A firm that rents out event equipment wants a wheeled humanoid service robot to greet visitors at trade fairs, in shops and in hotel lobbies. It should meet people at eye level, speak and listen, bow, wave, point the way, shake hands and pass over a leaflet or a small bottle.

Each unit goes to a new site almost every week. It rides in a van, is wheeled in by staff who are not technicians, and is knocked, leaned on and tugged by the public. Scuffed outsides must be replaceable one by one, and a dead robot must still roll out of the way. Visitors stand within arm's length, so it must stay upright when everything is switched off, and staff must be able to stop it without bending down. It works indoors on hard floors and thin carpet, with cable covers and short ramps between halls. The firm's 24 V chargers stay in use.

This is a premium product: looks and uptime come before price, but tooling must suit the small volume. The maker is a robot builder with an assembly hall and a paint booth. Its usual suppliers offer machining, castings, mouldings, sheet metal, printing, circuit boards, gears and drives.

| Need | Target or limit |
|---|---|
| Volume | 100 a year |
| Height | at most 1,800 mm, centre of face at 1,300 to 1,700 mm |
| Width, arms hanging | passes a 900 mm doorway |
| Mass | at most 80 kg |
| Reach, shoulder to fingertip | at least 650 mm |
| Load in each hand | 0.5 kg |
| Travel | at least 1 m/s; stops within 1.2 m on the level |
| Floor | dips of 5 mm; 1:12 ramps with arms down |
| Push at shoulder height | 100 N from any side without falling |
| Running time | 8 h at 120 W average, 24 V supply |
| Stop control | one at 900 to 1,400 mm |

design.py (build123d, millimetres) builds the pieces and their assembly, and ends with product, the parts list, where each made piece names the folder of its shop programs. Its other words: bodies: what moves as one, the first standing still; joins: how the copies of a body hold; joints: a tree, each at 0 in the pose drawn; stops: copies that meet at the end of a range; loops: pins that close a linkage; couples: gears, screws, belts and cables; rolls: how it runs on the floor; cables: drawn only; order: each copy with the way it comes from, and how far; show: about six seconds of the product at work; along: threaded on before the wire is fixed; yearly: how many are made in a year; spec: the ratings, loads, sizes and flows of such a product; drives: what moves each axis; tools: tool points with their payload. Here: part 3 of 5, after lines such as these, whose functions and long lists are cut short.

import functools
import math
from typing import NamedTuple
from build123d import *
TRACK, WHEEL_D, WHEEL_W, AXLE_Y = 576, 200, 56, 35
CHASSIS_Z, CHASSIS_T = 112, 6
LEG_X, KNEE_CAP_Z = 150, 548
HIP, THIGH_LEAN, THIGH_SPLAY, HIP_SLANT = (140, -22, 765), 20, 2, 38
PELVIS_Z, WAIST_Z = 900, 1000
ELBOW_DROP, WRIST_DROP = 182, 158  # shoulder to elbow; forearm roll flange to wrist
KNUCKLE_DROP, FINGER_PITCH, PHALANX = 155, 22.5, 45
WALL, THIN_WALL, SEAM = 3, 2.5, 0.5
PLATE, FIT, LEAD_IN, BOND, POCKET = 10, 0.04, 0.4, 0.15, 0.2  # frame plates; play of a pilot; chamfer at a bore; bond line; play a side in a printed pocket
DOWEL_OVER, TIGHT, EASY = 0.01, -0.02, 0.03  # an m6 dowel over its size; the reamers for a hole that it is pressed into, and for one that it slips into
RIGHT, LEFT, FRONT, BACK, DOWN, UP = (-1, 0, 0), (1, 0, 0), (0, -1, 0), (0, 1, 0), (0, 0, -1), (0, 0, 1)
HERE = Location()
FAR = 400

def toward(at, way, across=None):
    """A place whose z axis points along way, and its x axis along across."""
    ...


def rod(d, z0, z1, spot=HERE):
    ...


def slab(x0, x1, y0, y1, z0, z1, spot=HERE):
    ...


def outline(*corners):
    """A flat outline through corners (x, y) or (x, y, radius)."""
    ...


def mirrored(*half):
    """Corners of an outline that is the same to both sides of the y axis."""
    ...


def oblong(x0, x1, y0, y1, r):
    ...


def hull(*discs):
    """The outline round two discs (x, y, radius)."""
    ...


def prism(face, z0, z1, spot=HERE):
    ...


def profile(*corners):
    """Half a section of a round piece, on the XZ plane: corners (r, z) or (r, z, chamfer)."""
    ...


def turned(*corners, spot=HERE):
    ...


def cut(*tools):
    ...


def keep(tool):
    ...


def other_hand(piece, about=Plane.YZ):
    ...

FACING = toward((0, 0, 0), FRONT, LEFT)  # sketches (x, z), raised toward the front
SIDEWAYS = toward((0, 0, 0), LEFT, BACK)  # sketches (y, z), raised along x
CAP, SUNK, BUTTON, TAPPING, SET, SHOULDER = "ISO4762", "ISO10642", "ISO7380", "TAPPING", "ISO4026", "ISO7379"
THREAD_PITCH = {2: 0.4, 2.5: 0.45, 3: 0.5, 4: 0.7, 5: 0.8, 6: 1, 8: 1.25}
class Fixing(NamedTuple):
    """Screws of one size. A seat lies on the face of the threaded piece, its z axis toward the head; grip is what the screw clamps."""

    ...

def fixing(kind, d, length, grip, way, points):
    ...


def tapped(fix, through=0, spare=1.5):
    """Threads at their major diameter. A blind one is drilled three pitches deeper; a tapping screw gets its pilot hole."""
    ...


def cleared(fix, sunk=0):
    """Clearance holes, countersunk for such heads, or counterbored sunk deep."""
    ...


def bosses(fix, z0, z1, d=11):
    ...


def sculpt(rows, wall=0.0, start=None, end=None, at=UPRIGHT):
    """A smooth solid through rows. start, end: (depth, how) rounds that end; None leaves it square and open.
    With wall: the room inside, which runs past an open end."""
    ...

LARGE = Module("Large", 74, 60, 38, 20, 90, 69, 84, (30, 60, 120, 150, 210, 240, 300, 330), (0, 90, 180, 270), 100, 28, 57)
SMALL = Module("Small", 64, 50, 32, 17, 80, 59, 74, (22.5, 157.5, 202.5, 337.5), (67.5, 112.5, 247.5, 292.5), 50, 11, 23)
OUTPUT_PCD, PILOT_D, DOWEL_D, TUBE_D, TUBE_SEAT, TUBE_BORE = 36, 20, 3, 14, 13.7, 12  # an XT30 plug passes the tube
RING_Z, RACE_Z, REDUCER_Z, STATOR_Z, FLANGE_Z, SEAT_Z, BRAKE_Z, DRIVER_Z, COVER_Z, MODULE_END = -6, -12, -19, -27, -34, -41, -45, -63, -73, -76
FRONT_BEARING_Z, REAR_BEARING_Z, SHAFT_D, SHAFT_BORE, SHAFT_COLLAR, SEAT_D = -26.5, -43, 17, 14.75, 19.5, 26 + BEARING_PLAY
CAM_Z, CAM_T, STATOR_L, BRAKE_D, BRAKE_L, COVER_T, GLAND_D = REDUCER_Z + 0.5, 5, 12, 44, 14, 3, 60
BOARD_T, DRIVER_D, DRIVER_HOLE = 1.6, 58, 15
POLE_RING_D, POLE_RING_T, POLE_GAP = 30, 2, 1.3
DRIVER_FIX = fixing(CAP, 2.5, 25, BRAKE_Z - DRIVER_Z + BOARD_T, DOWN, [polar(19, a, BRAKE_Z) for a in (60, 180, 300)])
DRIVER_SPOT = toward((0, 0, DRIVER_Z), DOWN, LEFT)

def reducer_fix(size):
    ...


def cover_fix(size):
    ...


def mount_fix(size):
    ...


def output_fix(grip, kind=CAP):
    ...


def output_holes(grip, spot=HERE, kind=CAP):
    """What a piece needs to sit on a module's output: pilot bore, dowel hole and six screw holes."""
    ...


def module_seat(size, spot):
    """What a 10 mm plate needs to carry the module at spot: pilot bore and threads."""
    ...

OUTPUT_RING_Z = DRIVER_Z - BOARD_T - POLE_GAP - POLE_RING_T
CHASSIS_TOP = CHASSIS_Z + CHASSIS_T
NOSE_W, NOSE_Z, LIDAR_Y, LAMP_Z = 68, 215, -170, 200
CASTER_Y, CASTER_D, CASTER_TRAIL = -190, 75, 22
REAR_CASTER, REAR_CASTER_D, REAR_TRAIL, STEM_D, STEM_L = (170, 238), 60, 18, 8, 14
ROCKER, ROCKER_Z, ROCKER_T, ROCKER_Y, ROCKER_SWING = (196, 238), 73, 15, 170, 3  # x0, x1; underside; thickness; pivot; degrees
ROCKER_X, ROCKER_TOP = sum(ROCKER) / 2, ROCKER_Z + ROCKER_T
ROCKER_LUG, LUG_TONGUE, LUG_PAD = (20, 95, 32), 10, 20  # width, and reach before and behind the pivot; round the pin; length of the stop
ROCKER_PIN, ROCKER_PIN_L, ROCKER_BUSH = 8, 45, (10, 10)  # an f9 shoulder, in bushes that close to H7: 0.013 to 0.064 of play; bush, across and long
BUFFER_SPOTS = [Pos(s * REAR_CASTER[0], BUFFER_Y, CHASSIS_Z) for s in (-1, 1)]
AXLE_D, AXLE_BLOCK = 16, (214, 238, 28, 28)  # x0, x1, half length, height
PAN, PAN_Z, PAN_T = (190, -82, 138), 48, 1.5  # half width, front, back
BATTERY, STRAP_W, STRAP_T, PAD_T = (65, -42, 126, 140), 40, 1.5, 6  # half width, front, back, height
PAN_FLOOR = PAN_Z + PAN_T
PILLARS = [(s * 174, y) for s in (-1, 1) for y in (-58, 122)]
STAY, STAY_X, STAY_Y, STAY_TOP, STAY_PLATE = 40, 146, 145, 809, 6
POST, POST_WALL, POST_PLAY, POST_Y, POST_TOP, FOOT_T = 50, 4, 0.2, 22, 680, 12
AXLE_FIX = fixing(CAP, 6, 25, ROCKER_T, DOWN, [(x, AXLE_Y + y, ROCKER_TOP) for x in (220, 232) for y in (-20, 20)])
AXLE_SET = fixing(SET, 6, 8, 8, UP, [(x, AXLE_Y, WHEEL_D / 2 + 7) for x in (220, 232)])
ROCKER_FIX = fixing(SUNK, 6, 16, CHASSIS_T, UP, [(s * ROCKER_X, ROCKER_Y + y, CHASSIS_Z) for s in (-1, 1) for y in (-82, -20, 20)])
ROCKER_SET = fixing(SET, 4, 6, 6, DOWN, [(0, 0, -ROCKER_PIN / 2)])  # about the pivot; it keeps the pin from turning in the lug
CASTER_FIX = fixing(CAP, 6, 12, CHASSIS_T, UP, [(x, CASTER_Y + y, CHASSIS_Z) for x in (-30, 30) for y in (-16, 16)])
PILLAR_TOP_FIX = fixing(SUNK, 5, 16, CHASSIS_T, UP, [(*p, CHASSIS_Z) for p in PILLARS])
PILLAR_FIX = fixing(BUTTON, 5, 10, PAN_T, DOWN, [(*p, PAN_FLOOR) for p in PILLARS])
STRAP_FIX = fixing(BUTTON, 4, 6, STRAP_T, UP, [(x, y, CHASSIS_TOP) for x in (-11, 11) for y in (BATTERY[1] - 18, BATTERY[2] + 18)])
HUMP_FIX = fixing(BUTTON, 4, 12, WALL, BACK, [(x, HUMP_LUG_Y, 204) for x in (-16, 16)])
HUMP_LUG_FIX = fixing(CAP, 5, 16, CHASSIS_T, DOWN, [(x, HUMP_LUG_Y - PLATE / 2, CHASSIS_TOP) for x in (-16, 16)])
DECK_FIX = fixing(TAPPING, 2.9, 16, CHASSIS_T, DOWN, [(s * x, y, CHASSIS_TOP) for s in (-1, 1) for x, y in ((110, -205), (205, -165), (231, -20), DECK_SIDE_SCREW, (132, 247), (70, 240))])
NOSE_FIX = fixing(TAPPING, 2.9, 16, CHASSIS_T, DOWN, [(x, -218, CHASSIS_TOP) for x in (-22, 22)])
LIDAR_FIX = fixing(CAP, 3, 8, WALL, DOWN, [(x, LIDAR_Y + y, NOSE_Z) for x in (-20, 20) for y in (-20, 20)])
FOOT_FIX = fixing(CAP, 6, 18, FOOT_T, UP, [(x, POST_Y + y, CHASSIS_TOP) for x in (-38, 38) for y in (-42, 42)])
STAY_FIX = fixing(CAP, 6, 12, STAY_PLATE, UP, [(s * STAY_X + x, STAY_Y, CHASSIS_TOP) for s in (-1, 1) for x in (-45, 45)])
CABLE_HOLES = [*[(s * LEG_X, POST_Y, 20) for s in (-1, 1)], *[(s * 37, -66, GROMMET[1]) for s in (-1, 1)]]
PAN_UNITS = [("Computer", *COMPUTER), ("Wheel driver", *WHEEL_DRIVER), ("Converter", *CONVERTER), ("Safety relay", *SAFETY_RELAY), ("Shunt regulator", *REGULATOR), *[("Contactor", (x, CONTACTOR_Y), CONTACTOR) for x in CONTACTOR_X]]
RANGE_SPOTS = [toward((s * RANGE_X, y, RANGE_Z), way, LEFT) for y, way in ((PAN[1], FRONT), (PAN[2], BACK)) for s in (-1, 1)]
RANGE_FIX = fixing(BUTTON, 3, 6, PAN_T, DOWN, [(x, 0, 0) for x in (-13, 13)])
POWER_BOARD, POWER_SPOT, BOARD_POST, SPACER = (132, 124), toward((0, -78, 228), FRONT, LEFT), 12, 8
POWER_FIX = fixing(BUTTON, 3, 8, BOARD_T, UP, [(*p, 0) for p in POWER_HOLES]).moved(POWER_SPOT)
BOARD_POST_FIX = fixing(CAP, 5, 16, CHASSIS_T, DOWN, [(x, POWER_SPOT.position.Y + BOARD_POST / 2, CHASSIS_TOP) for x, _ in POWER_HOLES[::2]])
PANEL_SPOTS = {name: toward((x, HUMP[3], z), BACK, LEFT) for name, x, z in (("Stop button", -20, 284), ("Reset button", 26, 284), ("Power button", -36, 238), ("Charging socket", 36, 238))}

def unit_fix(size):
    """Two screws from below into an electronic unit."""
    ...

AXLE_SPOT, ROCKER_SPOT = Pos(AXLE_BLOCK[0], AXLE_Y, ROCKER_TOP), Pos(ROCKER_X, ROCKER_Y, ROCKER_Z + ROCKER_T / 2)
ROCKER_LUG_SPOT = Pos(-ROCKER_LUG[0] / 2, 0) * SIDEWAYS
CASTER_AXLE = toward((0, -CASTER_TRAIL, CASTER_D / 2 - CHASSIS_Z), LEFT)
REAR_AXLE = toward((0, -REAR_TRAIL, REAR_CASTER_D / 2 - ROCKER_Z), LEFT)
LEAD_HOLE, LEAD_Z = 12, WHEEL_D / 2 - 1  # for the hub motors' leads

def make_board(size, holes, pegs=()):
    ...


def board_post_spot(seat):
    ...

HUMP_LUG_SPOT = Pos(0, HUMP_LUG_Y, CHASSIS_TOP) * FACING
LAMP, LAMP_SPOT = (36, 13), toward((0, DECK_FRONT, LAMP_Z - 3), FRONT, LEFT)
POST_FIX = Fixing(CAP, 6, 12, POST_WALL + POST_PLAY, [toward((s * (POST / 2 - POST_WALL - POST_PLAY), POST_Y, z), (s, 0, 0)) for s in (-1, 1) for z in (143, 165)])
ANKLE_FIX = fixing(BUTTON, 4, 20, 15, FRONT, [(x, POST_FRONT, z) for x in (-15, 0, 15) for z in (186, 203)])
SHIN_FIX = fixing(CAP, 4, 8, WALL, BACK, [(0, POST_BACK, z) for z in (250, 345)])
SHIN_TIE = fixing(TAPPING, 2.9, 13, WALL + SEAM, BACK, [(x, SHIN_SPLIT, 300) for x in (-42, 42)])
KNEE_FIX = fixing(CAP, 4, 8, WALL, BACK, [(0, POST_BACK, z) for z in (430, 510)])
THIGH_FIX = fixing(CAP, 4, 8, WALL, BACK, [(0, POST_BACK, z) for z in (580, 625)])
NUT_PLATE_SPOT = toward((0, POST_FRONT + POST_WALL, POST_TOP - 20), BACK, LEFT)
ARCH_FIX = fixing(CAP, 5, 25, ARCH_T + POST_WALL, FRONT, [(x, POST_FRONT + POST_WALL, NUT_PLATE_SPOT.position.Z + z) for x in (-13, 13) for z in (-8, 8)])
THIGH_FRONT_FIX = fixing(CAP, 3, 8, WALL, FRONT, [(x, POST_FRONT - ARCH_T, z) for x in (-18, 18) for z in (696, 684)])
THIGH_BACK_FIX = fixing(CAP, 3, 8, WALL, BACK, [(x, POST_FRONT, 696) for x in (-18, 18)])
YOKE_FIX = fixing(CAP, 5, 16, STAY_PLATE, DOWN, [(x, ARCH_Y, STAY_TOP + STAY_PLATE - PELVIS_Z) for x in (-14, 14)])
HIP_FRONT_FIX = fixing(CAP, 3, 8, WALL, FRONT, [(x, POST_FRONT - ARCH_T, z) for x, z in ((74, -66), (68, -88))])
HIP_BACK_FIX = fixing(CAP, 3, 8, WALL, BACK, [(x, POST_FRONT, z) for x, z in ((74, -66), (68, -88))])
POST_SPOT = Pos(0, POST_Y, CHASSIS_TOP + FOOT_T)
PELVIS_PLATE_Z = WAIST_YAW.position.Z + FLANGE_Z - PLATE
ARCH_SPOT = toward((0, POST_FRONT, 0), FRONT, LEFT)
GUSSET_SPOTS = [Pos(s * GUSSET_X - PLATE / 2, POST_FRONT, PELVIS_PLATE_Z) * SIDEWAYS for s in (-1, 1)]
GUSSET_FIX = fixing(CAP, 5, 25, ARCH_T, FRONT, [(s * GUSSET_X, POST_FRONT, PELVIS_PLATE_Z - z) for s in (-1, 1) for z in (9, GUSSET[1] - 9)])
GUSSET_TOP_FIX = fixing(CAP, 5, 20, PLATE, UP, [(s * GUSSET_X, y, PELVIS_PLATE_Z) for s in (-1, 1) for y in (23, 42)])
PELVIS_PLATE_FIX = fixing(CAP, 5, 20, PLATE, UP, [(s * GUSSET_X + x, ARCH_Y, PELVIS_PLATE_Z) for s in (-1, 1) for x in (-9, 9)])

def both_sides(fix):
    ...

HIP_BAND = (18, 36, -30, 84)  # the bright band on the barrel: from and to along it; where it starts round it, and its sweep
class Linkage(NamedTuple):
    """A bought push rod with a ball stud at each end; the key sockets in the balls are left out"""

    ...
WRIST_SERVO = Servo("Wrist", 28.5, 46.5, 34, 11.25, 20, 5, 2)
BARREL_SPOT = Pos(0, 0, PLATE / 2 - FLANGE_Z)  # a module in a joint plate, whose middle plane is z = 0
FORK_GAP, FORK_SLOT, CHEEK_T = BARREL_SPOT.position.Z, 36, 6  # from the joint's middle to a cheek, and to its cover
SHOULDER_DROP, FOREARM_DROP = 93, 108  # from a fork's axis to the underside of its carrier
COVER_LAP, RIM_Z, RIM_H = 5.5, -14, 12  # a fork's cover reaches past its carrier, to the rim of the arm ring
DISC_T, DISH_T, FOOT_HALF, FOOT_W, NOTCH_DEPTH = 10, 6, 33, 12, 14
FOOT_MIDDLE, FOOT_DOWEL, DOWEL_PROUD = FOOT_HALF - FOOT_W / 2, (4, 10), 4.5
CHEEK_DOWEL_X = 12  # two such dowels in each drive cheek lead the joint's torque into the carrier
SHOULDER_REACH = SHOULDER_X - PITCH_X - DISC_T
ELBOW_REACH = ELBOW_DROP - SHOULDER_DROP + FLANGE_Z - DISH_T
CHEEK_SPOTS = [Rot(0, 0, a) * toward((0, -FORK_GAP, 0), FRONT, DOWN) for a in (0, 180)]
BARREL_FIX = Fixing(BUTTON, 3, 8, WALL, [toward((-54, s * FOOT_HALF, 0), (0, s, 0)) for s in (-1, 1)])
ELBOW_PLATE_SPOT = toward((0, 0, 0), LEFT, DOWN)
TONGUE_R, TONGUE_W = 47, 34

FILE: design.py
TONGUE_FIX = Fixing(CAP, 3, 8, 3.5, [toward((0, s * (SMALL.flange / 2 + 1), z), (0, s, 0)) for s in (-1, 1) for z in (0, 18)])


def dowel_socket(spot):
    """The blind hole that a dowel's proud end slips into."""
    r, deep = (FOOT_DOWEL[0] + EASY) / 2, DOWEL_PROUD + 2
    return turned((0, 0), (r + LEAD_IN, 0), (r, LEAD_IN), (r, deep), (0, deep + 0.6 * r), spot=spot)


class Footing(NamedTuple):
    """A joint plate stands on its disc by two feet, milled in one with it, that reach out to both sides. Each has a dowel,
    and two screws whose heads face the arm. All is given in the frame of the module's output"""

    disc: float  # thickness
    high: float
    reach: float  # from the plate's middle plane
    row: float  # and to each row of screws
    screw: float

    def fix(self):
        return fixing(CAP, self.screw, self.high + self.disc - 0.5, self.high, UP, [(s * FOOT_MIDDLE, y, self.disc) for s in (-1, 1) for y in (-self.row, self.row)])

    def middles(self, spot=HERE):
        return [spot * Pos(s * FOOT_MIDDLE, 0, self.disc) for s in (-1, 1)]

    def feet(self, spot):
        return [slab(-FOOT_W / 2, FOOT_W / 2, -self.reach, self.reach, 0, self.high, middle) for middle in self.middles(spot)]

    def foot_holes(self, spot):
        return [*cleared(self.fix().moved(spot)), *[dowel_socket(middle) for middle in self.middles(spot)]]

    def disc_holes(self):
        return [*tapped(self.fix(), self.disc), *[rod(FOOT_DOWEL[0] + TIGHT, -self.disc, 0, middle) for middle in self.middles()]]


SHOULDER_FOOT, RING_FOOT = Footing(DISC_T, 10.5, 19, 13.5, 5), Footing(DISH_T, 8.5, 17, 12, 4)  # they stay shut to 130 and to 65 N m across the plate


def on_foot(reach, thick):
    """The disc's place, seen from the joint plate that stands on it."""
    return toward((-reach - thick, 0, 0), LEFT, BACK)


def carrier_spot(drop):
    """The module that hangs in a fork's carrier."""
    return toward((0, 0, FLANGE_Z - drop), DOWN, LEFT)


def cheek_fix(drop):
    return Fixing(CAP, 4, 12, CHEEK_T, [toward((x, s * FORK_GAP, PLATE / 2 - drop), (0, s, 0)) for s in (-1, 1) for x in (-19, 19)])


def cheek_dowels(drop):
    return [toward((s * CHEEK_DOWEL_X, -FORK_GAP, PLATE / 2 - drop), BACK) for s in (-1, 1)]


def fork_cover_fix(drop):
    return Fixing(CAP, 3, 8, WALL, [toward((x, s * (FORK_GAP + CHEEK_T), z), (0, s, 0)) for s in (-1, 1) for x in (-17, 17) for z in (-30, 15 - drop)])


@functools.cache
def make_shoulder_disc():
    with BuildPart() as disc:
        revolve(profile((PILOT_D / 2, 0, LEAD_IN), (48, 0, 0.5), (48, DISC_T, 1.5), (PILOT_D / 2, DISC_T, 0.5)), Axis.Z)
        cut(*output_holes(DISC_T)[1:], *SHOULDER_FOOT.disc_holes())
    return disc.part


@functools.cache
def make_arm_ring():
    """A dish on a module's output; its polished rim is the ring between two covers."""
    with BuildPart() as ring:
        revolve(profile((PILOT_D / 2, 0, LEAD_IN), (40, 0), (50, RIM_Z - 2), (54, RIM_Z - 2), (54, RIM_Z - RIM_H), (57, RIM_Z - RIM_H, 0.8), (57, RIM_Z, 0.8), (52.5, RIM_Z), (41, 3), (FOOT_HALF, 3), (FOOT_HALF, DISH_T, 0.5), (PILOT_D / 2, DISH_T, 0.5)), Axis.Z)
        cut(*output_holes(DISH_T)[1:], *RING_FOOT.disc_holes())
    return ring.part


def cable_notch(reach):
    return prism(oblong(-reach - 10, NOTCH_DEPTH - reach, -10, 10, 5), -PLATE, PLATE)


@functools.cache
def make_shoulder_yoke():
    disc = on_foot(SHOULDER_REACH, DISC_T)
    with BuildPart() as yoke:
        with BuildSketch() as plan:
            Circle(LARGE.flange / 2 + 1)
            with Locations((-SHOULDER_REACH / 2, 0)):
                Rectangle(SHOULDER_REACH, 2 * FOOT_HALF)
            fillet(plan.vertices().filter_by(lambda v: -40 < v.X < -30), 6)
        extrude(amount=PLATE / 2, both=True)
        add(SHOULDER_FOOT.feet(disc))
        cut(*module_seat(LARGE, BARREL_SPOT), cable_notch(SHOULDER_REACH), *SHOULDER_FOOT.foot_holes(disc), *tapped(BARREL_FIX))
    return yoke.part


@functools.cache
def make_elbow_yoke():
    r, ankle, ring = SMALL.flange / 2 + 1, 11 - ELBOW_REACH, on_foot(ELBOW_REACH, DISH_T)
    with BuildPart() as yoke:
        extrude(outline((-ELBOW_REACH, -FOOT_HALF), (ankle, -FOOT_HALF, 6), (-26, -r, 8), (r, -r, r - 5), (r, r, r - 5), (-26, r, 8), (ankle, FOOT_HALF, 6), (-ELBOW_REACH, FOOT_HALF)), PLATE / 2, both=True)
        add(RING_FOOT.feet(ring))
        cut(*module_seat(SMALL, BARREL_SPOT), cable_notch(ELBOW_REACH), *RING_FOOT.foot_holes(ring), *tapped(TONGUE_FIX.seen_from(ELBOW_PLATE_SPOT), spare=1))
    return yoke.part


@functools.cache
def make_shoulder_barrel():
    """Slides over the roll module from the output's side."""
    with BuildPart() as barrel:
        with BuildSketch(Plane.XY.offset(-TONGUE_W)) as plan:
            Circle(52)
            with Locations((-35, 0)):
                Rectangle(70, 2 * (FOOT_HALF + WALL))
            fillet(plan.vertices().filter_by(lambda v: -45 < v.X < -30), 10)
        extrude(amount=2 * TONGUE_W)
        cut(rod(98, -40, TONGUE_W - THIN_WALL), slab(-80, 0, -FOOT_HALF, FOOT_HALF, -40, TONGUE_W - THIN_WALL), rod(LARGE.reducer + 2, 0, 40), *cleared(BARREL_FIX))
    return barrel.part


def cheek_plate(drop, side):
    """A fork's cheek: x runs down to the carrier, z outward."""
    base = CHEEK_SPOTS[side]
    with BuildPart() as cheek:
        extrude(outline((-27, -27, 26), (0, -27), (drop, -28, 2), (drop, 28, 2), (0, 27), (-27, 27, 26)), CHEEK_T, dir=UP)
        cut(prism(oblong(32, drop - 24, -11, 11, 6), 0, CHEEK_T), *cleared(cheek_fix(drop).some(2 * side, 2).seen_from(base)), *tapped(fork_cover_fix(drop).some(4 * side, 4).seen_from(base), CHEEK_T))
    return cheek.part


@functools.cache
def make_drive_cheek(drop):
    with BuildPart() as cheek:
        add(cheek_plate(drop, 0))
        cut(*output_holes(CHEEK_T), *[rod(FOOT_DOWEL[0] + TIGHT, -CHEEK_T, 0, CHEEK_SPOTS[0].inverse() * seat) for seat in cheek_dowels(drop)])
    return cheek.part


@functools.cache
def make_idler_cheek(drop):
    face = -MODULE_END - BARREL_SPOT.position.Z - FORK_GAP
    with BuildPart() as cheek:
        add(cheek_plate(drop, 1))
        revolve(profile((0, 0), (9.8, 0), (9.8, face), ((SHAFT_D - FIT) / 2, face), ((SHAFT_D - FIT) / 2, face - 5, LEAD_IN), (0, face - 5)), Axis.Z)
        cut(rod(11, -10, CHEEK_T))
    return cheek.part


@functools.cache
def make_carrier():
    base = Pos(0, 0, -SHOULDER_DROP)
    with BuildPart() as carrier:
        extrude(outline(*mirrored((28, -FORK_GAP, 2), (42, -18, 10), (42, 18, 10), (28, FORK_GAP, 2))), PLATE, dir=UP)
        cut(*module_seat(SMALL, base.inverse() * carrier_spot(SHOULDER_DROP)), *tapped(cheek_fix(SHOULDER_DROP).seen_from(base)))
        cut(*[dowel_socket(base.inverse() * seat) for seat in cheek_dowels(SHOULDER_DROP)])
    return carrier.part


@functools.cache
def make_fork_cover(rows, drop):
    """One of two like halves round a fork."""
    top, fix = (rows[-1][0], "barrel"), fork_cover_fix(drop).some(0, 4)
    with BuildPart() as cover:
        add(sculpt(rows, 0, None, top))
        cut(sculpt(rows, THIN_WALL, None, top).cut(*bosses(fix, 0, 40, 10)))
        cut(prism(oblong(-FORK_SLOT, FORK_SLOT, -60, 100, 11), -100, 100, SIDEWAYS), slab(-100, 100, -SEAM / 2, 100, -200, 100), *cleared(fix, 40))
    return cover.part


@functools.cache
def make_tongue_cover():
    """One of two like halves of the elbow's tongue, which flares to the ring above it."""
    top = ELBOW_REACH + DISH_T - RIM_Z - SEAM

    def tongue(wall):
        r, half = TONGUE_R - wall, TONGUE_W - wall
        block = prism(outline((-r, top + wall), (-r, -r, r - 0.5), (r, -r, r - 0.5), (r, top + wall)), -half, half, SIDEWAYS)
        block = block.fillet(12 - wall, [edge for edge in block.edges() if abs(abs(edge.center().X) - half) < 0.01 and edge.center().Z < top - 1])
        flare = turned((0, top - 23.2 + 1.2 * wall), (TONGUE_W - 1, top - 23.2 + 1.2 * wall), (47.5 - 0.7 * wall, top - 16.8 + 0.8 * wall), (57 - wall, top - 4 + 0.4 * wall), (57 - wall, top + wall), (0, top + wall))
        return block.fuse(flare)

    with BuildPart() as shell:
        add(tongue(0))
        cut(tongue(THIN_WALL).cut(*bosses(TONGUE_FIX, 0, 10, 10)))
        cut(rod(SMALL.reducer + 2, -40, 40, SIDEWAYS), *cleared(TONGUE_FIX, 10), slab(-100, 100, -SEAM / 2, 100, -100, 100))
    return shell.part


# The forearm, about its roll flange
WRIST_CRANK, WRIST_SERVO_AT, FOREARM_HALF, CUFF_Z, CUFF_END = 16, (15, -72), 36, -100, -144
GIMBAL, WRIST_LUG = (17, 10.1, 6), 7  # half length, half depth, half height; width of a lug with its play
# The pivots are m6 dowels, pressed with 0.012 to 0.032 into the spine and into the flange's lugs. They run in four bushes in the gimbal,
# which close to E10: 0.008 to 0.064 of play. When the forearm's brake slips, at 20 N m, a bush bears 28 MPa and a lug 130 MPa.
WRIST_PIN, WRIST_BUSH, BUSH_PLAY, SIDE_PIN_L = 5, (7, 5), 0.045, 12  # the bush: across and long
WRIST_ROD = Linkage(11, 4, 5.5, 8, 4, 4, 9, (WRIST_SERVO_AT[0] + WRIST_CRANK, 19, WRIST_SERVO_AT[1]), (GIMBAL[0] + WRIST_LUG / 2, 19, -WRIST_DROP))  # a stalled servo bends the neck with 110 MPa
WRIST_SERVO_SPOTS = [toward((s * WRIST_SERVO_AT[0], 1, WRIST_SERVO_AT[1]), BACK, UP) for s in (-1, 1)]
WRIST_CASE_FIX, WRIST_HORN_FIX = WRIST_SERVO.case_fix(4, 8), WRIST_SERVO.horn_fix(4, 8)
FOREARM_FIX = Fixing(CAP, 3, 8, WALL, [toward((s * FOREARM_HALF, 0, z), (s, 0, 0)) for s in (-1, 1) for z in (-28, -91)])
CUFF_FIX = Fixing(CAP, 3, 8, WALL, [toward((s * FOREARM_HALF, 0, z), (s, 0, 0)) for s in (-1, 1) for z in (-110,)])
FLANGE_TOP, SLEEVE_Z, PALM_Z, WRIST_D = -14, -20, -50, 58  # from the wrist's cross
HAND_FIX = fixing(CAP, 3, 40, FLANGE_TOP - PALM_Z, UP, [(x, y, PALM_Z) for x in (-10, 10) for y in (-19, 19)])
GIMBAL_FACES = [toward(p, p) for p in ((-GIMBAL[0], 0, 0), (GIMBAL[0], 0, 0), (0, -GIMBAL[1], 0), (0, GIMBAL[1], 0))]
SLEEVE_FIX = fixing(TAPPING, 2.2, 6.5, 2, FRONT, [(0, WALL - WRIST_D / 2, PALM_Z + 11)])  # into a tab on the palm
FOREARM_LAP = fixing(TAPPING, 2.2, 9.5, 4, BACK, [(5.5, 48, -28)])  # beside each seam, into a tab of the other half
# The wrist board makes the servos' 12 V and RS-485 from the arm's drive rail and CAN. It stands before the spine, below the servos
WRIST_BOARD, WRIST_BOARD_SPOT, WRIST_HOLES = (66, 40), toward((0, -PLATE / 2 - SPACER, -105), FRONT, LEFT), [(-28, 4.5), (28, 4.5), (0, -16)]
WRIST_BOARD_FIX = fixing(BUTTON, 3, 6, BOARD_T, UP, [(*p, 0) for p in WRIST_HOLES]).moved(WRIST_BOARD_SPOT)
WRIST_SOCKETS = {"Arm": (-24, 15), "Servo A": (7, 16), "Servo B": (22, 16), "Hand": (14, -2)}  # the hand's faces back, through the spine's window
HAND_CABLE, HAND_WAY = (0, 12), 12  # the hand's plug passes its sleeve


@functools.cache
def make_forearm_spine():
    (x, z), ring = WRIST_SERVO_AT, FACING.inverse() * Rot(180, 0, 0)
    with BuildPart() as spine:
        add(prism(outline(*mirrored((5.5, -WRIST_DROP - 5.5, 5), (5.5, 25 - WRIST_DROP, 8), (FOREARM_HALF, -118, 3), (FOREARM_HALF, -22, 3), (FOOT_HALF, -17, 6), (FOOT_HALF, -DISH_T))), -PLATE / 2, PLATE / 2))
        add(RING_FOOT.feet(ring))
        cut(prism(oblong(-x - 14.5, x + 14.5, z - 11.5, z + 35.5, 4), -1, PLATE), prism(oblong(-10, 10, -DISH_T - NOTCH_DEPTH, 10, 5), -PLATE, PLATE), prism(oblong(-22, 22, -111, -93, 6), -PLATE, PLATE), rod(WRIST_PIN + TIGHT, -PLATE, PLATE, Pos(0, -WRIST_DROP)))
        for spot in WRIST_SERVO_SPOTS:
            cut(rod(WRIST_SERVO.horn + 2, 0, 4, FACING.inverse() * spot), *cleared(WRIST_CASE_FIX.moved(spot).seen_from(FACING)))
        cut(*RING_FOOT.foot_holes(ring), *[hole for fix in (FOREARM_FIX, CUFF_FIX) for hole in tapped(fix.seen_from(FACING))], *tapped(WRIST_BOARD_FIX.seen_from(FACING), SPACER + PLATE))
    return spine.part


def make_wrist_board():
    return make_board(WRIST_BOARD, tuple(WRIST_HOLES))


@functools.cache
def make_standoff():
    """Its stud points down from z = 0."""
    with BuildPart() as standoff:
        with BuildSketch():
            RegularPolygon(2.75, 6, major_radius=False)
        extrude(amount=SPACER)
        add(rod(3, -6, 0))
        cut(rod(3, SPACER - 6, SPACER))
    return standoff.part


@functools.cache
def make_wrist_crank():
    with BuildPart() as crank:
        extrude(hull((0, 0, WRIST_SERVO.horn / 2), (0, WRIST_CRANK, 5.5)), 4, dir=UP)
        cut(*cleared(WRIST_HORN_FIX.moved(Pos(0, 0, -WRIST_SERVO.horn_high))), rod(WRIST_ROD.stud, 0, 4, Pos(0, WRIST_CRANK)))
    return crank.part


@functools.cache
def make_gimbal():
    (x, y, z), (seat, wall) = GIMBAL, WRIST_BUSH
    with BuildPart() as gimbal:
        extrude(oblong(-x, x, -y, y, 3), z, both=True)
        cut(prism(oblong(wall - x, x - wall, -PLATE / 2 - 0.1, PLATE / 2 + 0.1, 2), -z, z))
        cut(*[rod(seat, -wall - 1, 0, face) for face in GIMBAL_FACES])
    return gimbal.part


@functools.cache
def make_wrist_flange():
    x0, x1, back = GIMBAL[0] + 0.1, GIMBAL[0] + WRIST_LUG - 0.1, WRIST_ROD.lower[1] - WRIST_ROD.reach
    stud, core, deep = WRIST_ROD.stud / 2, (WRIST_ROD.stud - THREAD_PITCH[WRIST_ROD.stud]) / 2, WRIST_ROD.threaded + 1.1
    stud_hole = (0, 0), (stud, 0), (stud, -deep), (core, -deep), (core, -deep - 1.1), (0, -deep - 1.1 - 0.6 * core)  # it ends short of the pivot's seat
    with BuildPart() as flange:
        add(rod(WRIST_D, SLEEVE_Z, FLANGE_TOP))
        add([slab(min(s * x0, s * x1), max(s * x0, s * x1), -7, back, FLANGE_TOP, 6.5) for s in (-1, 1)])
        cut(rod(WRIST_PIN + TIGHT, -x1, x1, SIDEWAYS), *[turned(*stud_hole, spot=toward((s * WRIST_ROD.lower[0], back, 0), BACK)) for s in (-1, 1)])
        cut(*cleared(HAND_FIX), rod(HAND_WAY + 2, SLEEVE_Z, 0, Pos(*HAND_CABLE)))
    return flange.part


@functools.cache
def make_wrist_sleeve():
    with BuildPart() as sleeve:
        revolve(profile((WRIST_D / 2 - THIN_WALL, PALM_Z), (WRIST_D / 2 - 1, PALM_Z), (WRIST_D / 2, PALM_Z + 4), (WRIST_D / 2, SLEEVE_Z), (WRIST_D / 2 - THIN_WALL, SLEEVE_Z)), Axis.Z)
        add([*bosses(HAND_FIX, 0, SLEEVE_Z - PALM_Z, 12), *bosses(SLEEVE_FIX, 0, SLEEVE_FIX.grip, 7)])
        cut(*cleared(HAND_FIX), *cleared(SLEEVE_FIX, WALL))
    return sleeve.part


@functools.cache
def make_forearm_cover():
    """One of two like halves, with a flat on its side."""

    def sleeve(wall):
        cone = turned((0, wall - RIM_Z - SEAM), (56 - wall, wall - RIM_Z - SEAM), (55 - wall, -22), (50.5 - wall, CUFF_Z - wall), (0, CUFF_Z - wall))
        return cone.cut(prism(outline((48.5 - wall, -23 + wall / 2), (60, -15 + wall), (60, -120), (48.5 - wall, -120)), -60, 60, FACING))

    _, y, z = FOREARM_LAP.seats[0].position
    with BuildPart() as cover:
        add(sleeve(0))
        cut(sleeve(THIN_WALL).cut(*bosses(FOREARM_FIX.some(2, 2), 0, 30, 10), *bosses(FOREARM_LAP, 0, 10, 9), slab(0, 10, -60, -y, z - 4.5, z + 4.5)), slab(-100, SEAM / 2, -100, 100, -200, 100))
        add(slab(-10, 10, -y, 8 - y, z - 4.5, z + 4.5))
        cut(*cleared(FOREARM_FIX.some(2, 2), 30), *cleared(FOREARM_LAP, 10), *tapped(FOREARM_LAP.moved(Rot(0, 0, 180)), spare=1))
    return cover.part


@functools.cache
def make_cuff():
    """One of two like halves."""
    top = CUFF_Z - SEAM
    with BuildPart() as cuff:
        revolve(profile((46, top), (48.5, top), (47, CUFF_END, 3), (39, CUFF_END), (39, CUFF_END + THIN_WALL), (44.5, CUFF_END + THIN_WALL, 1.5)), Axis.Z)
        add(bosses(CUFF_FIX.some(1, 1), 0, 11, 10))
        cut(slab(-100, SEAM / 2, -100, 100, -200, 100), *cleared(CUFF_FIX.some(1, 1), 30), prism(oblong(-17, 17, -170, -125, 12), 0, 60, FACING), prism(oblong(-17, 17, -170, -125, 12), -60, 0, FACING))
    return cuff.part


# ---------------------------------------------------------------- hands, about the wrist's cross: the right one, its palm toward +x and its thumb toward -y

PALM = ((-146, -13, 13, -46, 46, 4), (-112, -17, 17, -46, 46, 3.8), (-80, -20, 22, -42, 42, 3.4), (PALM_Z, -20, 22, -29, 29, 3))
PALM_WALL, PALM_SPLIT, PALM_TOP = 2, 8, 8
FINGER_SERVO = (8, 5, 48)  # half thickness, half width, length behind the axis
FINGER_SPOTS = [Pos(0, (k - 1.5) * FINGER_PITCH, -KNUCKLE_DROP) for k in range(4)]
TIP_LENGTHS = (42, 60, 60, 42)
THUMB_SPOT, THUMB_REACH = toward((10, -26, -78), BACK, LEFT), 26
LINK_R, LINK_ANGLE, LINK_Y, FORK_IN, FORK_OUT = 7, 130, 5.2, 6.6, 9
LINK_PIN = (LINK_R * math.sin(math.radians(LINK_ANGLE)), 0, -LINK_R * math.cos(math.radians(LINK_ANGLE)))  # on the servo; the tip's pin is its mirror
TIP_PIN = (-LINK_PIN[0], 0, LINK_PIN[2])
LINK_LENGTH = math.hypot(2 * LINK_PIN[0], PHALANX)
ACROSS = toward((0, 0, 0), BACK, LEFT)
TAIL_FIX = fixing(TAPPING, 2.2, 6.5, 2, LEFT, [(-FINGER_SERVO[0], 0, FINGER_SERVO[2] + 3.5)])
# Each servo in the palm is held at two places. The thumb's lies in a saddle behind its knuckle. The cover holds the fingers' down with a bar
# through its screws, and the thumb's with a pad, which ends in a hook under the palm's rim
SADDLE_Y, SADDLE_TOP, SADDLE_WAY, THUMB_LEAD, INDEX_LEAD = (-18.5, -16), 15, 7, (2, -66), (-2, -92)  # two leads pass it with their plugs
SERVO_BAR_Z, SERVO_BAR_W, THUMB_PAD_Y, PALM_HOOK_T, PALM_HOOK_L = -122, 10, (-11, 5), 1.5, 3
PALM_RIM_Z, CRADLE_Z, THUMB_PAD_X = PALM_Z - PALM_TOP - 1, FINGER_SERVO[2] - KNUCKLE_DROP + 9, THUMB_SPOT.position.X + FINGER_SERVO[0] + POCKET
PALM_FIX = fixing(TAPPING, 2.2, 9.5, 2.5, LEFT, [(PALM_SPLIT, y, SERVO_BAR_Z) for y in (-FINGER_PITCH, FINGER_PITCH)])
HAND_BOARD, HAND_BOARD_SPOT, HAND_HOLES = (38, 30), toward((-12, 3.5, -78), LEFT, BACK), [(-15.5, 0), (15.5, 0)]
HAND_BOARD_FIX = fixing(TAPPING, 2.2, 6.5, BOARD_T, UP, [(*p, 0) for p in HAND_HOLES])


# The servos' gears don't lock themselves: without power a hand is pushed open. Under power a finger gives way when its clutch slips, at 1 N m,
# which is 7 N on a long fingertip; the square key then presses on the nylon with 18 MPa, and the link's pin with 10 MPa.
KEY, KEY_HALF, HUB_D = 5, 10, 9
LINK_STUD_D, TIP_PIN_D, TIP_PIN_L = 2, 3, 12


def key_hole(spot=HERE, play=2 * BOND):
    half = (KEY + play) / 2
    return slab(-half, half, -20, 20, -half, half, spot)


@functools.cache
def make_finger_servo():
    x, y, length = FINGER_SERVO
    with BuildPart() as case:
        add(prism(outline((-x, length), (-x, -x, x - 0.1), (x, -x, x - 0.1), (x, length)), -y, y, FACING))
        add([slab(-x, 2 - x, -3.5, 3.5, length, length + 7), rod(LINK_STUD_D, y, FORK_IN - POCKET, Pos(LINK_PIN) * ACROSS)])  # its tail, and the stud for the link
        cut(rod(HUB_D + 0.1, -y, y, ACROSS), *cleared(TAIL_FIX))
    return case.part


@functools.cache
def make_finger_hub():
    with BuildPart() as hub:
        add(rod(HUB_D, POCKET - FORK_IN, FINGER_SERVO[1], ACROSS))
        cut(key_hole(play=FIT))
    return hub.part


@functools.cache
def make_insert():
    with BuildPart() as insert:
        revolve(profile((1.5, 0), (2, 0), (2, -6), (1.5, -6)), Axis.Z)
    return insert.part


@functools.cache
def make_key():
    with BuildPart() as key:
        Box(KEY, 2 * KEY_HALF, KEY)
    return key.part


@functools.cache
def make_phalanx():
    side = hull((0, 0, 8), (0, -PHALANX, 6.5))
    with BuildPart() as phalanx:
        add(prism(side, -FORK_OUT, FORK_OUT, FACING))
        chamfer([edge for edge in phalanx.edges() if abs(abs(edge.center().Y) - FORK_OUT) < 0.01], 0.8)
        add(turned((0, -KEY_HALF), (6, -KEY_HALF, 0.8), (6, KEY_HALF, 0.8), (0, KEY_HALF), spot=ACROSS))
        cut(slab(-10, 10, -FORK_IN, FORK_IN, -12, 10), slab(-10, 10, -FORK_IN, FORK_IN, -60, -33), slab(-5.2, 10, LINK_Y - 0.4, FORK_IN, -40, 0))
        cut(key_hole(), rod(2.9, -10, 10, Pos(0, 0, -PHALANX) * ACROSS))
    return phalanx.part


@functools.cache
def make_fingertip(length):
    bend = length / 6
    pad = ((-length, bend - 6, bend + 6, -7.5, 7.5, 2.4), (-0.6 * length, bend / 3 - 7, bend / 3 + 7, -8.5, 8.5, 2.5), (-7.5, -6.5, 6.5, -7, 7, 3))
    with BuildPart() as tip:
        add(sculpt(pad, 0, (8, "dome")))
        add([prism(face, -5, 5, FACING) for face in (hull((0, 0, 6), (0, -10, 4)), hull((0, 0, 5), (TIP_PIN[0], TIP_PIN[2], TIP_PIN_D / 2 + 2)))], clean=False)
        add(slab(-3, 3, 0.2 - FORK_IN, FORK_IN - 0.2, -9, -2.2), clean=False)  # bears on both cheeks of the fork
        cut(rod(3.2, -10, 10, ACROSS), rod(TIP_PIN_D - 0.1, -10, 10, Pos(TIP_PIN) * ACROSS))
    return tip.part


@functools.cache
def make_finger_link():
    eyes = ((0, LINK_STUD_D), (LINK_LENGTH, TIP_PIN_D))
    with BuildPart() as link:
        with BuildSketch() as plan:
            for x, pin in eyes:
                with Locations((x, 0)):
                    Circle(pin / 2 + 1.2)
            with Locations((LINK_LENGTH / 2, 0)):
                Rectangle(LINK_LENGTH, 2.4)
            fillet(plan.vertices().filter_by(lambda v: abs(abs(v.Y) - 1.2) < 0.01), 1)
        extrude(amount=1)
        for x, pin in eyes:
            with Locations((x, 0, 1)):
                Hole(pin / 2 + 0.1)
    return link.part


CURL_SPOT = Pos(0, 0, -THUMB_REACH) * Rot(0, 0, 90)


@functools.cache
def make_thumb_knuckle():
    """Two forks across each other, in a ribbed boot."""
    ribs = [c for z in range(-11, -27, -4) for c in ((11.5, z), (13, z - 1), (13, z - 2), (11.5, z - 3))]
    with BuildPart() as knuckle:
        revolve(profile((0, -9), (10, -9), *ribs, (11, -32), (6, -35), (0, -35)), Axis.Z)
        add([prism(hull((0, 0, 7), (0, -12, 5)), y, y + KEY_HALF - FORK_IN, FACING) for y in (-KEY_HALF, FORK_IN)])
        cut(slab(-FORK_IN, FORK_IN, -20, 20, -50, 10 - THUMB_REACH), key_hole(), key_hole(CURL_SPOT))
    return knuckle.part


@functools.cache
def make_thumb():
    """In the frame of the servo that it hides."""
    x, y, length = FINGER_SERVO
    rows = ((15, -11, 11, -9, 9, 3), (32, -13, 13, -12, 12, 2.6), (58, -11.5, 11.5, -10, 10, 2.6), (76, -7, 13, -9.5, 9.5, 2.3), (100, 0, 16, -8, 8, 2.2))
    with BuildPart() as thumb:
        add(sculpt(rows, 0, None, (9, "dome")))
        cut(slab(-x - POCKET, x + POCKET, -y - POCKET, y + POCKET, 0, length + 7.5))
    return thumb.part


def servo_pocket(spot):
    x, y, length = FINGER_SERVO
    return slab(-x, x + POCKET, -y - POCKET, y + POCKET, 0, length + 7.5, spot)


@functools.cache
def palm_shell():
    tail = THUMB_SPOT.position.Y + FINGER_SERVO[2]
    cradles = [slab(-30, 2, -50, 50, -150, CRADLE_Z), slab(-30, PALM_SPLIT - 1, tail + 1, tail + 9, -86, -70), slab(-30, 30, -50, 50, PALM_Z - PALM_TOP, PALM_Z + 1)]
    bar = slab(PALM_SPLIT, 30, -50, 50, SERVO_BAR_Z - SERVO_BAR_W / 2, SERVO_BAR_Z + SERVO_BAR_W / 2)
    with BuildPart() as shell:
        add(sculpt(PALM))
        cut(sculpt(PALM, PALM_WALL).cut(*cradles, bar, *bosses(PALM_FIX, -10, 20, 8), *bosses(HAND_BOARD_FIX.moved(HAND_BOARD_SPOT), -12, 0, 6)))
        cut(*[servo_pocket(spot) for spot in (*FINGER_SPOTS, THUMB_SPOT)], slab(-4, 40, -60, -12, -92, -62))
        cut(*[hole for spot in (*FINGER_SPOTS, THUMB_SPOT) for hole in tapped(TAIL_FIX.moved(spot), spare=0.5)], *tapped(HAND_BOARD_FIX.moved(HAND_BOARD_SPOT), spare=0.3))
        cut(prism(oblong(-9, 9, -96, -68, 6), -30, -10, SIDEWAYS).cut(sculpt(PALM, 0.6)))  # the field on the back of the hand
        cut(*tapped(PALM_FIX), *cleared(PALM_FIX, 20), *bosses(HAND_FIX, -7, 0, 4), rod(HAND_WAY, PALM_Z - PALM_TOP - 1, PALM_Z, Pos(*HAND_CABLE)))
    return shell.part


def palm_side(x):
    return slab(x, 40, -60, 60, -FAR, PALM_RIM_Z - (x - PALM_SPLIT))


def palm_hook(play=0):
    y0, y1 = THUMB_PAD_Y
    return slab(THUMB_PAD_X - play, THUMB_PAD_X + PALM_HOOK_T + play, y0 - play, y1 + play, PALM_RIM_Z - 1, PALM_RIM_Z + PALM_HOOK_L + play)


@functools.cache
def thumb_saddle():
    with BuildPart() as saddle:
        add(slab(-30, SADDLE_TOP, *SADDLE_Y, CRADLE_Z - 1, PALM_Z - PALM_TOP + 0.5))
        keep(sculpt(PALM, PALM_WALL / 2))
        cut(servo_pocket(THUMB_SPOT), *[rod(SADDLE_WAY, 0, 30, FACING * Pos(*at)) for at in (THUMB_LEAD, INDEX_LEAD)])
    return saddle.part


@functools.cache
def make_right_palm():
    _, y, z = SLEEVE_FIX.seats[0].position
    with BuildPart() as palm:
        add(palm_shell(), clean=False)
        cut(palm_side(PALM_SPLIT))
        add([slab(-3.5, 3.5, y, y + 7, PALM_Z - 1, z + 4), thumb_saddle()], clean=False)
        cut(*tapped(SLEEVE_FIX), palm_hook(POCKET))
    return palm.part


@functools.cache
def make_right_palm_cover():
    with BuildPart() as cover:
        add(palm_shell(), clean=False)
        keep(palm_side(PALM_SPLIT + 0.3).fuse(*bosses(PALM_FIX, 0, 2, 7)))
        cut(slab(0, 40, -60, -11.9, -70, PALM_Z))  # open over the thumb's root
        add([slab(THUMB_PAD_X, THUMB_PAD_X + 2.5, *THUMB_PAD_Y, THUMB_SPOT.position.Z - FINGER_SERVO[1], PALM_RIM_Z - SEAM), palm_hook()], clean=False)
    return cover.part


@functools.cache
def make_left_palm():
    return other_hand(make_right_palm(), Plane.XZ)


@functools.cache
def make_left_palm_cover():
    return other_hand(make_right_palm_cover(), Plane.XZ)


@functools.cache
def make_hand_board():
    x, y = HAND_BOARD[0] / 2, HAND_BOARD[1] / 2
    with BuildPart() as board:
        extrude(oblong(-x, x, -y, y, 2), BOARD_T)
        with Locations(*HAND_HOLES):
            Hole(1.2)
    return board.part


# ---------------------------------------------------------------- putting it together

SPOTS, BODIES, JOINS, JOINTS, STOPS, LOOPS, COUPLES, DRIVES, TOOLS, ORDER, SCREWS = {}, {}, [], [], [], [], [], [], [], [], {}
FRAMES = {}
SCREW_NAMES = {CAP: "Cap screw M", SUNK: "Countersunk screw M", BUTTON: "Button screw M", TAPPING: "Tapping screw ", SET: "Set screw M"}


class Link:
    """A frame on a body, and the list of steps that puts pieces there."""

    def __init__(self, body, frame, steps):
        self.body, self.frame, self.steps = body, frame, steps
        BODIES.setdefault(body, [])

    def at(self, spot=HERE, body=None):
        return Link(body or self.body, self.frame * spot, self.steps)

    def aside(self):
        """The same place, for a group that is built on the bench first."""
        return Link(self.body, self.frame, [])

    def point(self, at=(0, 0, 0)):
        return [round(v, 4) for v in (self.frame * Pos(*at)).position]

    def way(self, way):
        return [round(v, 6) for v in (self.frame * Pos(*way)).position - self.frame.position]

    def place(self, piece, spot=HERE):
        SPOTS.setdefault(piece, []).append(self.frame * spot)
        BODIES[self.body].append(f"{piece}-{len(SPOTS[piece])}")
        return BODIES[self.body][-1]

    def step(self, names, way=UP, travel=80):
        """way: where the pieces come from, or a list of straight moves from their place outward."""
        approach = {"path": [self.way(move) for move in way]} if isinstance(way, list) else {"from": self.way(way), "travel": travel}
        self.steps.append({"put": names, **(approach if self.steps else {})})

    def put(self, piece, spot=HERE, way=UP, travel=80, to=None, by="glue"):
        name = self.place(piece, spot)
        self.step([name], way, travel)
        if to:
            JOINS.append([name, to, by])
        return name

    def fit(self, name, group, way=UP, travel=80):
        self.steps.append({"group": name, "steps": group.steps})
        self.step(["@" + name], way, travel)

    def screw(self, fix, spot=HERE):
        piece, ways = f"{SCREW_NAMES[fix.kind]}{fix.d:g}x{fix.length:g}", {}
        SCREWS[piece] = fix[:3]
        for seat in fix.moved(spot).seats:
            ways.setdefault(tuple(round(v, 6) for v in Plane(seat).z_dir), []).append(self.place(piece, seat * Pos(0, 0, fix.grip)))
        for way, names in ways.items():
            self.step(names, way, fix.length + 2)

    def hinge(self, name, moves, axis=UP, span=None, **more):
        JOINTS.append({"name": name, "type": "hinge", "on": self.body, "moves": moves, "at": self.point(), "axis": self.way(axis), **({"range": list(span)} if span else {}), **more})

    def bearing(self, number, spot, turns_with, way, seat):
        """Puts a bearing in, bonded to seat with retaining compound. Gives the name of its inner ring."""
        rings = [self.place(f"Bearing {number} outer", spot), self.at(body=turns_with).place(f"Bearing {number} inner", spot)]
        self.step(rings, way, 30)
        JOINS.append([rings[0], seat, "glue"])
        return rings[1]


def drive(joint, by, rated, peak, speed, **more):
    DRIVES.append({"joint": joint, "by": by, "rated": rated, "peak": peak, "speed": speed, **more})

def joint_module(name, size, link, body, turn=0, span=None, axis=UP, idler=False, plug=0):
    """Builds a module and screws it into its plate at link; its output, turned by turn, moves body; its plug faces the angle plug.
    Gives the output's link, the motor's two parts, and the inner ring of the idler bearing."""
    case = link.aside()
    rotor, output = case.at(body=f"{name} rotor"), case.at(Rot(0, 0, turn), body)
    tail = case.at(Rot(0, 0, plug))
    kind = "Large {}" if size == LARGE else "{}"
    housing = case.put(f"{size.name} housing")
    front = case.bearing("6803", Pos(0, 0, FRONT_BEARING_Z), rotor.body, DOWN, housing)
    stator = tail.put(f"{size.name} stator", Pos(0, 0, STATOR_Z - STATOR_L), DOWN, 30, housing)
    spindle = rotor.aside()
    shaft = spindle.put("Rotor shaft")
    magnets = spindle.put(f"{size.name} rotor", Pos(0, 0, STATOR_Z - 10), DOWN, 30, shaft)
    case.fit(f"{name} spindle", spindle, DOWN, 40)
    cam = rotor.put(kind.format("wave generator").capitalize(), HERE, UP, 20)  # pressed on while the shaft's bare end stands on the anvil: no ball is loaded
    end = tail.aside()
    seat = end.put(f"{size.name} brake seat")
    end.put("Wave washer", Pos(0, 0, REAR_BEARING_Z - 0.5), UP, 20)  # drawn flat
    rear = end.bearing("6803", Pos(0, 0, REAR_BEARING_Z), rotor.body, UP, seat)  # the compound sets under the wave washer's preload
    case.fit(f"{name} seat", end, DOWN, 40)
    hub = rotor.place("Brake hub", Pos(0, 0, BRAKE_Z - 11))
    case.step([tail.place("Brake"), hub], DOWN, 25)
    rotor.put("Rotor encoder ring", Pos(0, 0, DRIVER_Z + POLE_GAP), DOWN, 20, shaft)
    tail.put("Driver board", DRIVER_SPOT, DOWN, 20)
    tail.screw(DRIVER_FIX)
    case.put("O-ring", Pos(0, 0, REDUCER_Z - 0.6), UP, 20)
    gear = output.aside()
    flange = gear.place(kind.format("reducer output").capitalize())
    gear.step([case.place(kind.format("reducer ring").capitalize()), flange])
    tube = gear.put("Cable tube", HERE, DOWN, 30, flange, "press")
    case.fit(f"{name} reducer", gear, UP, 70)
    case.screw(reducer_fix(size))
    output.put("Output encoder ring", Pos(0, 0, OUTPUT_RING_Z), DOWN, 20, tube)
    cover = tail.put("Elbow module cover" if idler and size == SMALL else f"{size.name} module cover", HERE, DOWN, 40)
    case.screw(cover_fix(size))
    race = case.bearing("6803", Pos(0, 0, MODULE_END), body, DOWN, cover) if idler else None
    if size == LARGE and not idler:
        case.put("Module sleeve", Pos(0, 0, MODULE_END), DOWN, 12, cover)
    link.fit(f"{name} module", case, UP, 70)
    link.screw(mount_fix(size))
    JOINS.extend([*([part, shaft, "press"] for part in (front, rear, cam)), [hub, shaft, "glue"]])
    link.hinge(name, body, axis, span)  # the range is the controller's, read from the output's encoder
    link.hinge(rotor.body, rotor.body, axis)
    COUPLES.append({"follows": rotor.body, "drive": name, "ratio": -size.ratio, "between": [cam, flange], "unit": True})
    FRAMES[name] = tail
    return link.at(Rot(0, 0, turn), body), [stator, magnets], race


def driven_module(name, size, link, body, turn, span, speed, axis=UP, idler=False, plug=0, limit=math.inf):
    """limit: the torque at which the driver caps the motor's current."""
    output, motor, race = joint_module(name, size, link, body, turn, span, axis, idler, plug)
    drive(name, motor, min(size.rated, limit), min(size.peak, limit), speed, brake=True)
    return output, race


def stand_on(name, flange, disc, plate, spot, footing):
    """Dowels and screws a joint plate to its disc, and the disc to a module's output. Gives the plate's name."""
    group = flange.aside()
    base = group.put(disc)
    for middle in footing.middles():
        group.put("Foot dowel", middle * Pos(0, 0, DOWEL_PROUD - FOOT_DOWEL[1]), UP, 12, base, "press")
    copy = group.put(plate, spot, UP, 20)
    group.screw(footing.fix())
    flange.fit(name, group)
    flange.screw(output_fix(footing.disc))
    return copy


def servo(kind, link, body, way, horn="horn"):
    parts = [link.place(f"{kind.name} servo"), link.at(body=body).place(f"{kind.name} servo {horn}")]
    link.step(parts, way, 60)
    return parts


def push_rod(name, piece, linkage, side, crank, anchor, stud_way):
    """Screws a rod's studs into a crank and into its anchor; both links have the same frame."""
    upper, lower = (Vector(side * p[0], *p[1:]) for p in (linkage.upper, linkage.lower))
    along = (upper - lower).normalized()
    across = (Vector(stud_way) - along * along.dot(Vector(stud_way))).normalized()
    bar = crank.at(toward(upper, along, across), name)
    crank.step([crank.place(f"{piece} stud", toward(upper, stud_way)), anchor.place(f"{piece} stud", toward(lower, stud_way)), bar.place(piece)], stud_way, 12)
    JOINTS.append({"name": name, "type": "ball", "on": crank.body, "moves": name, "at": bar.point(), "axis": bar.way(LEFT), "range": {"tilt": [-14, 14], "lean": [-14, 14], "turn": [-60, 60]}})
    LOOPS.append({"between": [name, anchor.body], "type": "ball", "at": anchor.point(lower), "axis": anchor.way(stud_way)})


def build_rocker(base, side, s):
    pivot = base.at(Pos(s * ROCKER_X, ROCKER_Y, ROCKER_SPOT.position.Z))
    mirror_x = Pos((s - 1) * sum(AXLE_BLOCK[:2]) / 2, 0)
    group = base.at(body=f"{side} rocker").aside()
    beam = group.at(pivot.frame)
    rocker = beam.put("Rocker", Rot(0, 90 - 90 * s, 0))
    for way in (RIGHT, LEFT):
        beam.at(toward((0, 0, 0), way)).put("Rocker bush", Pos(0, 0, ROCKER_LUG[0] / 2 + 0.2), UP, 15, rocker, "press")
    lug = beam.at(body=base.body).put("Rocker lug", ROCKER_LUG_SPOT, UP, 30)
    pin = beam.at(toward((s * (ROCKER[1] + 0.5 - ROCKER_PIN_L - ROCKER_X), 0, 0), (s, 0, 0)), base.body)
    pin.put("Rocker pin", HERE, UP, 60)
    pin.put("Lock nut", Rot(180, 0, 0), DOWN, 15)
    beam.at(body=base.body).screw(ROCKER_SET)
    group.put("Axle block", mirror_x * AXLE_SPOT)
    group.screw(AXLE_FIX, mirror_x)
    axle = group.at(toward((s * (TRACK - WHEEL_W) / 2, AXLE_Y, WHEEL_D / 2), (s, 0, 0), UP))
    wheel = axle.at(body=f"{side} wheel")
    motor = [axle.place("Hub motor stator"), wheel.place("Hub motor rotor")]
    axle.step([*motor, wheel.place("Tyre")])
    group.screw(AXLE_SET, mirror_x)
    caster = group.at(Pos(s * REAR_CASTER[0], REAR_CASTER[1], ROCKER_Z) * Rot(0, 0, 180))
    fork, wheels = caster.at(body=f"{side} caster"), caster.at(REAR_AXLE, f"{side} caster wheels")
    caster.step([caster.place("Rear caster stem"), fork.place("Rear caster fork"), wheels.place("Rear caster wheels")], DOWN, 30)
    buffer = base.put("Rocker buffer", BUFFER_SPOTS[s > 0], DOWN, 20)
    base.fit(f"{side} rocker", group, DOWN, 120)
    base.screw(ROCKER_FIX.some(3 * (s > 0), 3))
    pivot.hinge(group.body, group.body, LEFT, (0, ROCKER_SWING), holds_by="load")  # the floor sets it: on a level one it stands at 0
    STOPS.extend({"joint": group.body, "at": end, "between": [rocker, stop]} for end, stop in ((0, lug), (ROCKER_SWING, buffer)))
    axle.hinge(wheel.body, wheel.body, (0, 0, s))
    caster.hinge(fork.body, fork.body)
    fork.at(REAR_AXLE).hinge(wheels.body, wheels.body, DOWN)
    # 1.2 m/s, reached at 1 m/s2. The 4 N m brakes stop it at 1.15 m/s2; a wheel lifts at 2.5 upright, at 1.9 bowed with loaded arms forward,
    # and at 1.3 leaning back with loaded arms behind it.
    # With both brake levers over it is wheeled away by its stays, without power; a switch on each lever then bars the wheel driver.
    drive(wheel.body, motor, 7, 20, 690, brake=True)


def build_platform(base):
    chassis = base.put("Chassis plate", Pos(0, 0, CHASSIS_Z))
    for x, y, _ in CABLE_HOLES[:2]:
        base.put("Leg sleeve", Pos(x, y, CHASSIS_Z), UP, 12, chassis)
    base.step([base.place("Grommet", Pos(x, y, CHASSIS_Z)) for x, y, _ in CABLE_HOLES[2:]], UP, 12)
    base.step([base.place("Board post", board_post_spot(seat)) for seat in BOARD_POST_FIX.seats])
    base.screw(BOARD_POST_FIX)
    base.put("Hump lug", HUMP_LUG_SPOT)
    base.screw(HUMP_LUG_FIX)
    for side, s in (("right", -1), ("left", 1)):
        build_rocker(base, side, s)
    caster = base.at(Pos(0, CASTER_Y, CHASSIS_Z) * Rot(0, 0, 180))
    fork, wheels = caster.at(body="front caster"), caster.at(CASTER_AXLE, "front caster wheels")
    caster.step([caster.place("Caster plate"), fork.place("Caster fork"), wheels.place("Caster wheels")], DOWN)
    base.screw(CASTER_FIX)
    caster.hinge(fork.body, fork.body)
    fork.at(CASTER_AXLE).hinge(wheels.body, wheels.body, DOWN)
    pan = base.aside()
    pan.put("Pan", Pos(0, 0, PAN_Z))
    for s in (-1, 1):
        pan.put("Pan grommet", toward((s * (PAN[0] - PAN_T), AXLE_Y, LEAD_Z), (s, 0, 0)), (s, 0, 0), 10)
    for spot in RANGE_SPOTS:
        pan.at(spot).put("Range sensor", HERE, UP, 15)
        pan.screw(RANGE_FIX, spot)
    pan.step([pan.place("Pillar", Pos(*p, PAN_FLOOR)) for p in PILLARS])
    pan.screw(PILLAR_FIX)
    for piece, at, size in PAN_UNITS:
        pan.put(piece, Pos(*at, PAN_FLOOR))
        pan.screw(unit_fix(size), Pos(*at, PAN_FLOOR))
    base.fit("pan", pan, DOWN)
    base.screw(PILLAR_TOP_FIX)
    base.put("Power board", POWER_SPOT, FRONT, 30)
    base.screw(POWER_FIX)
    middle = Pos(0, (BATTERY[1] + BATTERY[2]) / 2, CHASSIS_TOP)
    base.put("Battery", Pos(0, 0, CHASSIS_TOP))
    pad = base.put("Battery pad", middle * Pos(0, 0, BATTERY[3]))
    JOINS.append([pad, base.put("Battery strap", middle, UP, 200), "glue"])
    base.screw(STRAP_FIX)


def panel_part(link, piece):
    link.put(piece, HERE, UP, 40)
    link.put("Panel nut", Pos(0, 0, -WALL - 4), DOWN, 40)


def build_hood(base):
    """Goes on once the stays are screwed down. With two screws out of its back, the hump lifts off between the legs of the standing robot."""
    hump = base.aside()
    hump.put("Hump")
    for piece, spot in PANEL_SPOTS.items():
        panel_part(hump.at(spot), piece)
    base.fit("hump", hump, UP, 220)
    base.screw(HUMP_FIX)
    for side in ("Right", "Left"):
        base.put(f"{side} front deck", HERE, FRONT, 280)
        base.put(f"{side} rear deck", HERE, BACK, 240)
    base.screw(DECK_FIX)
    nose = base.aside()
    panel = nose.put("Nose")
    nose.put("Lamp", LAMP_SPOT, FRONT, 20, panel)
    nose.put("Lidar", Pos(0, LIDAR_Y, NOSE_Z))
    nose.screw(LIDAR_FIX)
    base.fit("nose", nose, UP, 120)
    base.screw(NOSE_FIX)


def thigh_spot(s):
    return Pos(s * (HIP[0] - LEG_X), *HIP[1:]) * Rot(THIGH_LEAN, -s * THIGH_SPLAY, 0)


def build_legs(base):
    legs = [(side, s, base.at(Pos(s * LEG_X, 0))) for side, s in (("Right", -1), ("Left", 1))]
    for side, s, leg in legs:
        column = leg.aside()
        column.put("Foot", Pos(0, POST_Y, CHASSIS_TOP))
        column.put("Leg post", POST_SPOT)
        column.screw(POST_FIX)
        leg.fit(f"{side} post", column)
        leg.screw(FOOT_FIX)
        ankle = leg.put("Foot cover", HERE, UP, 570)
        leg.screw(ANKLE_FIX)
        leg.put("Ankle band", HERE, UP, 480, ankle)
        leg.put("Shin back", HERE, BACK)
        leg.screw(SHIN_FIX)
        leg.put("Shin front", HERE, FRONT)
        leg.screw(SHIN_TIE)
        leg.put(f"{side} knee", HERE, UP, 330)
        leg.screw(KNEE_FIX)
        leg.put(f"{side} thigh", thigh_spot(s), UP, 220)
        leg.screw(THIGH_FIX)
    pelvis = base.at(Pos(0, 0, PELVIS_Z))
    arch = pelvis.aside()  # screwed together upside down on a flat table, so that ears and gussets lie level
    arch.put("Hip arch", ARCH_SPOT)
    arch.step([arch.place("Pelvis gusset", spot) for spot in GUSSET_SPOTS], BACK, 20)
    arch.screw(GUSSET_FIX)
    pelvis.fit("hip arch", arch, UP, 60)
    for side, s, leg in legs:
        leg.put("Nut plate", NUT_PLATE_SPOT, UP, 40)
        leg.screw(ARCH_FIX)
        cover = pelvis.put(f"{side} hip front", HERE, FRONT)
        pelvis.screw(both_sides(HIP_FRONT_FIX)[s < 0])
        pelvis.put(f"{side} hip back", HERE, BACK)
        pelvis.screw(both_sides(HIP_BACK_FIX)[s < 0])
        start = HIP_BAND[2] if s > 0 else 180 - HIP_BAND[2] - HIP_BAND[3]
        leg.at(thigh_spot(s)).put("Hip band", FACING * Rot(0, 0, start), FRONT, 30, cover)
        leg.at(thigh_spot(s)).put(f"{side} thigh back", HERE, BACK)
        leg.screw(THIGH_BACK_FIX)
        leg.put(f"{side} thigh front", thigh_spot(s), FRONT, 100)
        leg.screw(THIGH_FRONT_FIX)
    stays = base.aside()
    yoke = stays.put("Stay yoke", Pos(0, 0, STAY_TOP))
    for s in (-1, 1):  # MIG fillets all round
        tube = stays.put("Stay", Pos(s * STAY_X, STAY_Y, CHASSIS_TOP + STAY_PLATE), DOWN, 30, yoke, "weld")
        stays.put("Stay foot", Pos(s * STAY_X, STAY_Y, CHASSIS_TOP), DOWN, 30, tube, "weld")
    base.fit("stays", stays, BACK, 300)
    base.screw(STAY_FIX)
    pelvis.screw(YOKE_FIX)
    build_hood(base)
    pelvis.put("Pelvis plate", Pos(0, 0, PELVIS_PLATE_Z))
    pelvis.screw(PELVIS_PLATE_FIX)
    pelvis.screw(GUSSET_TOP_FIX)
    return pelvis
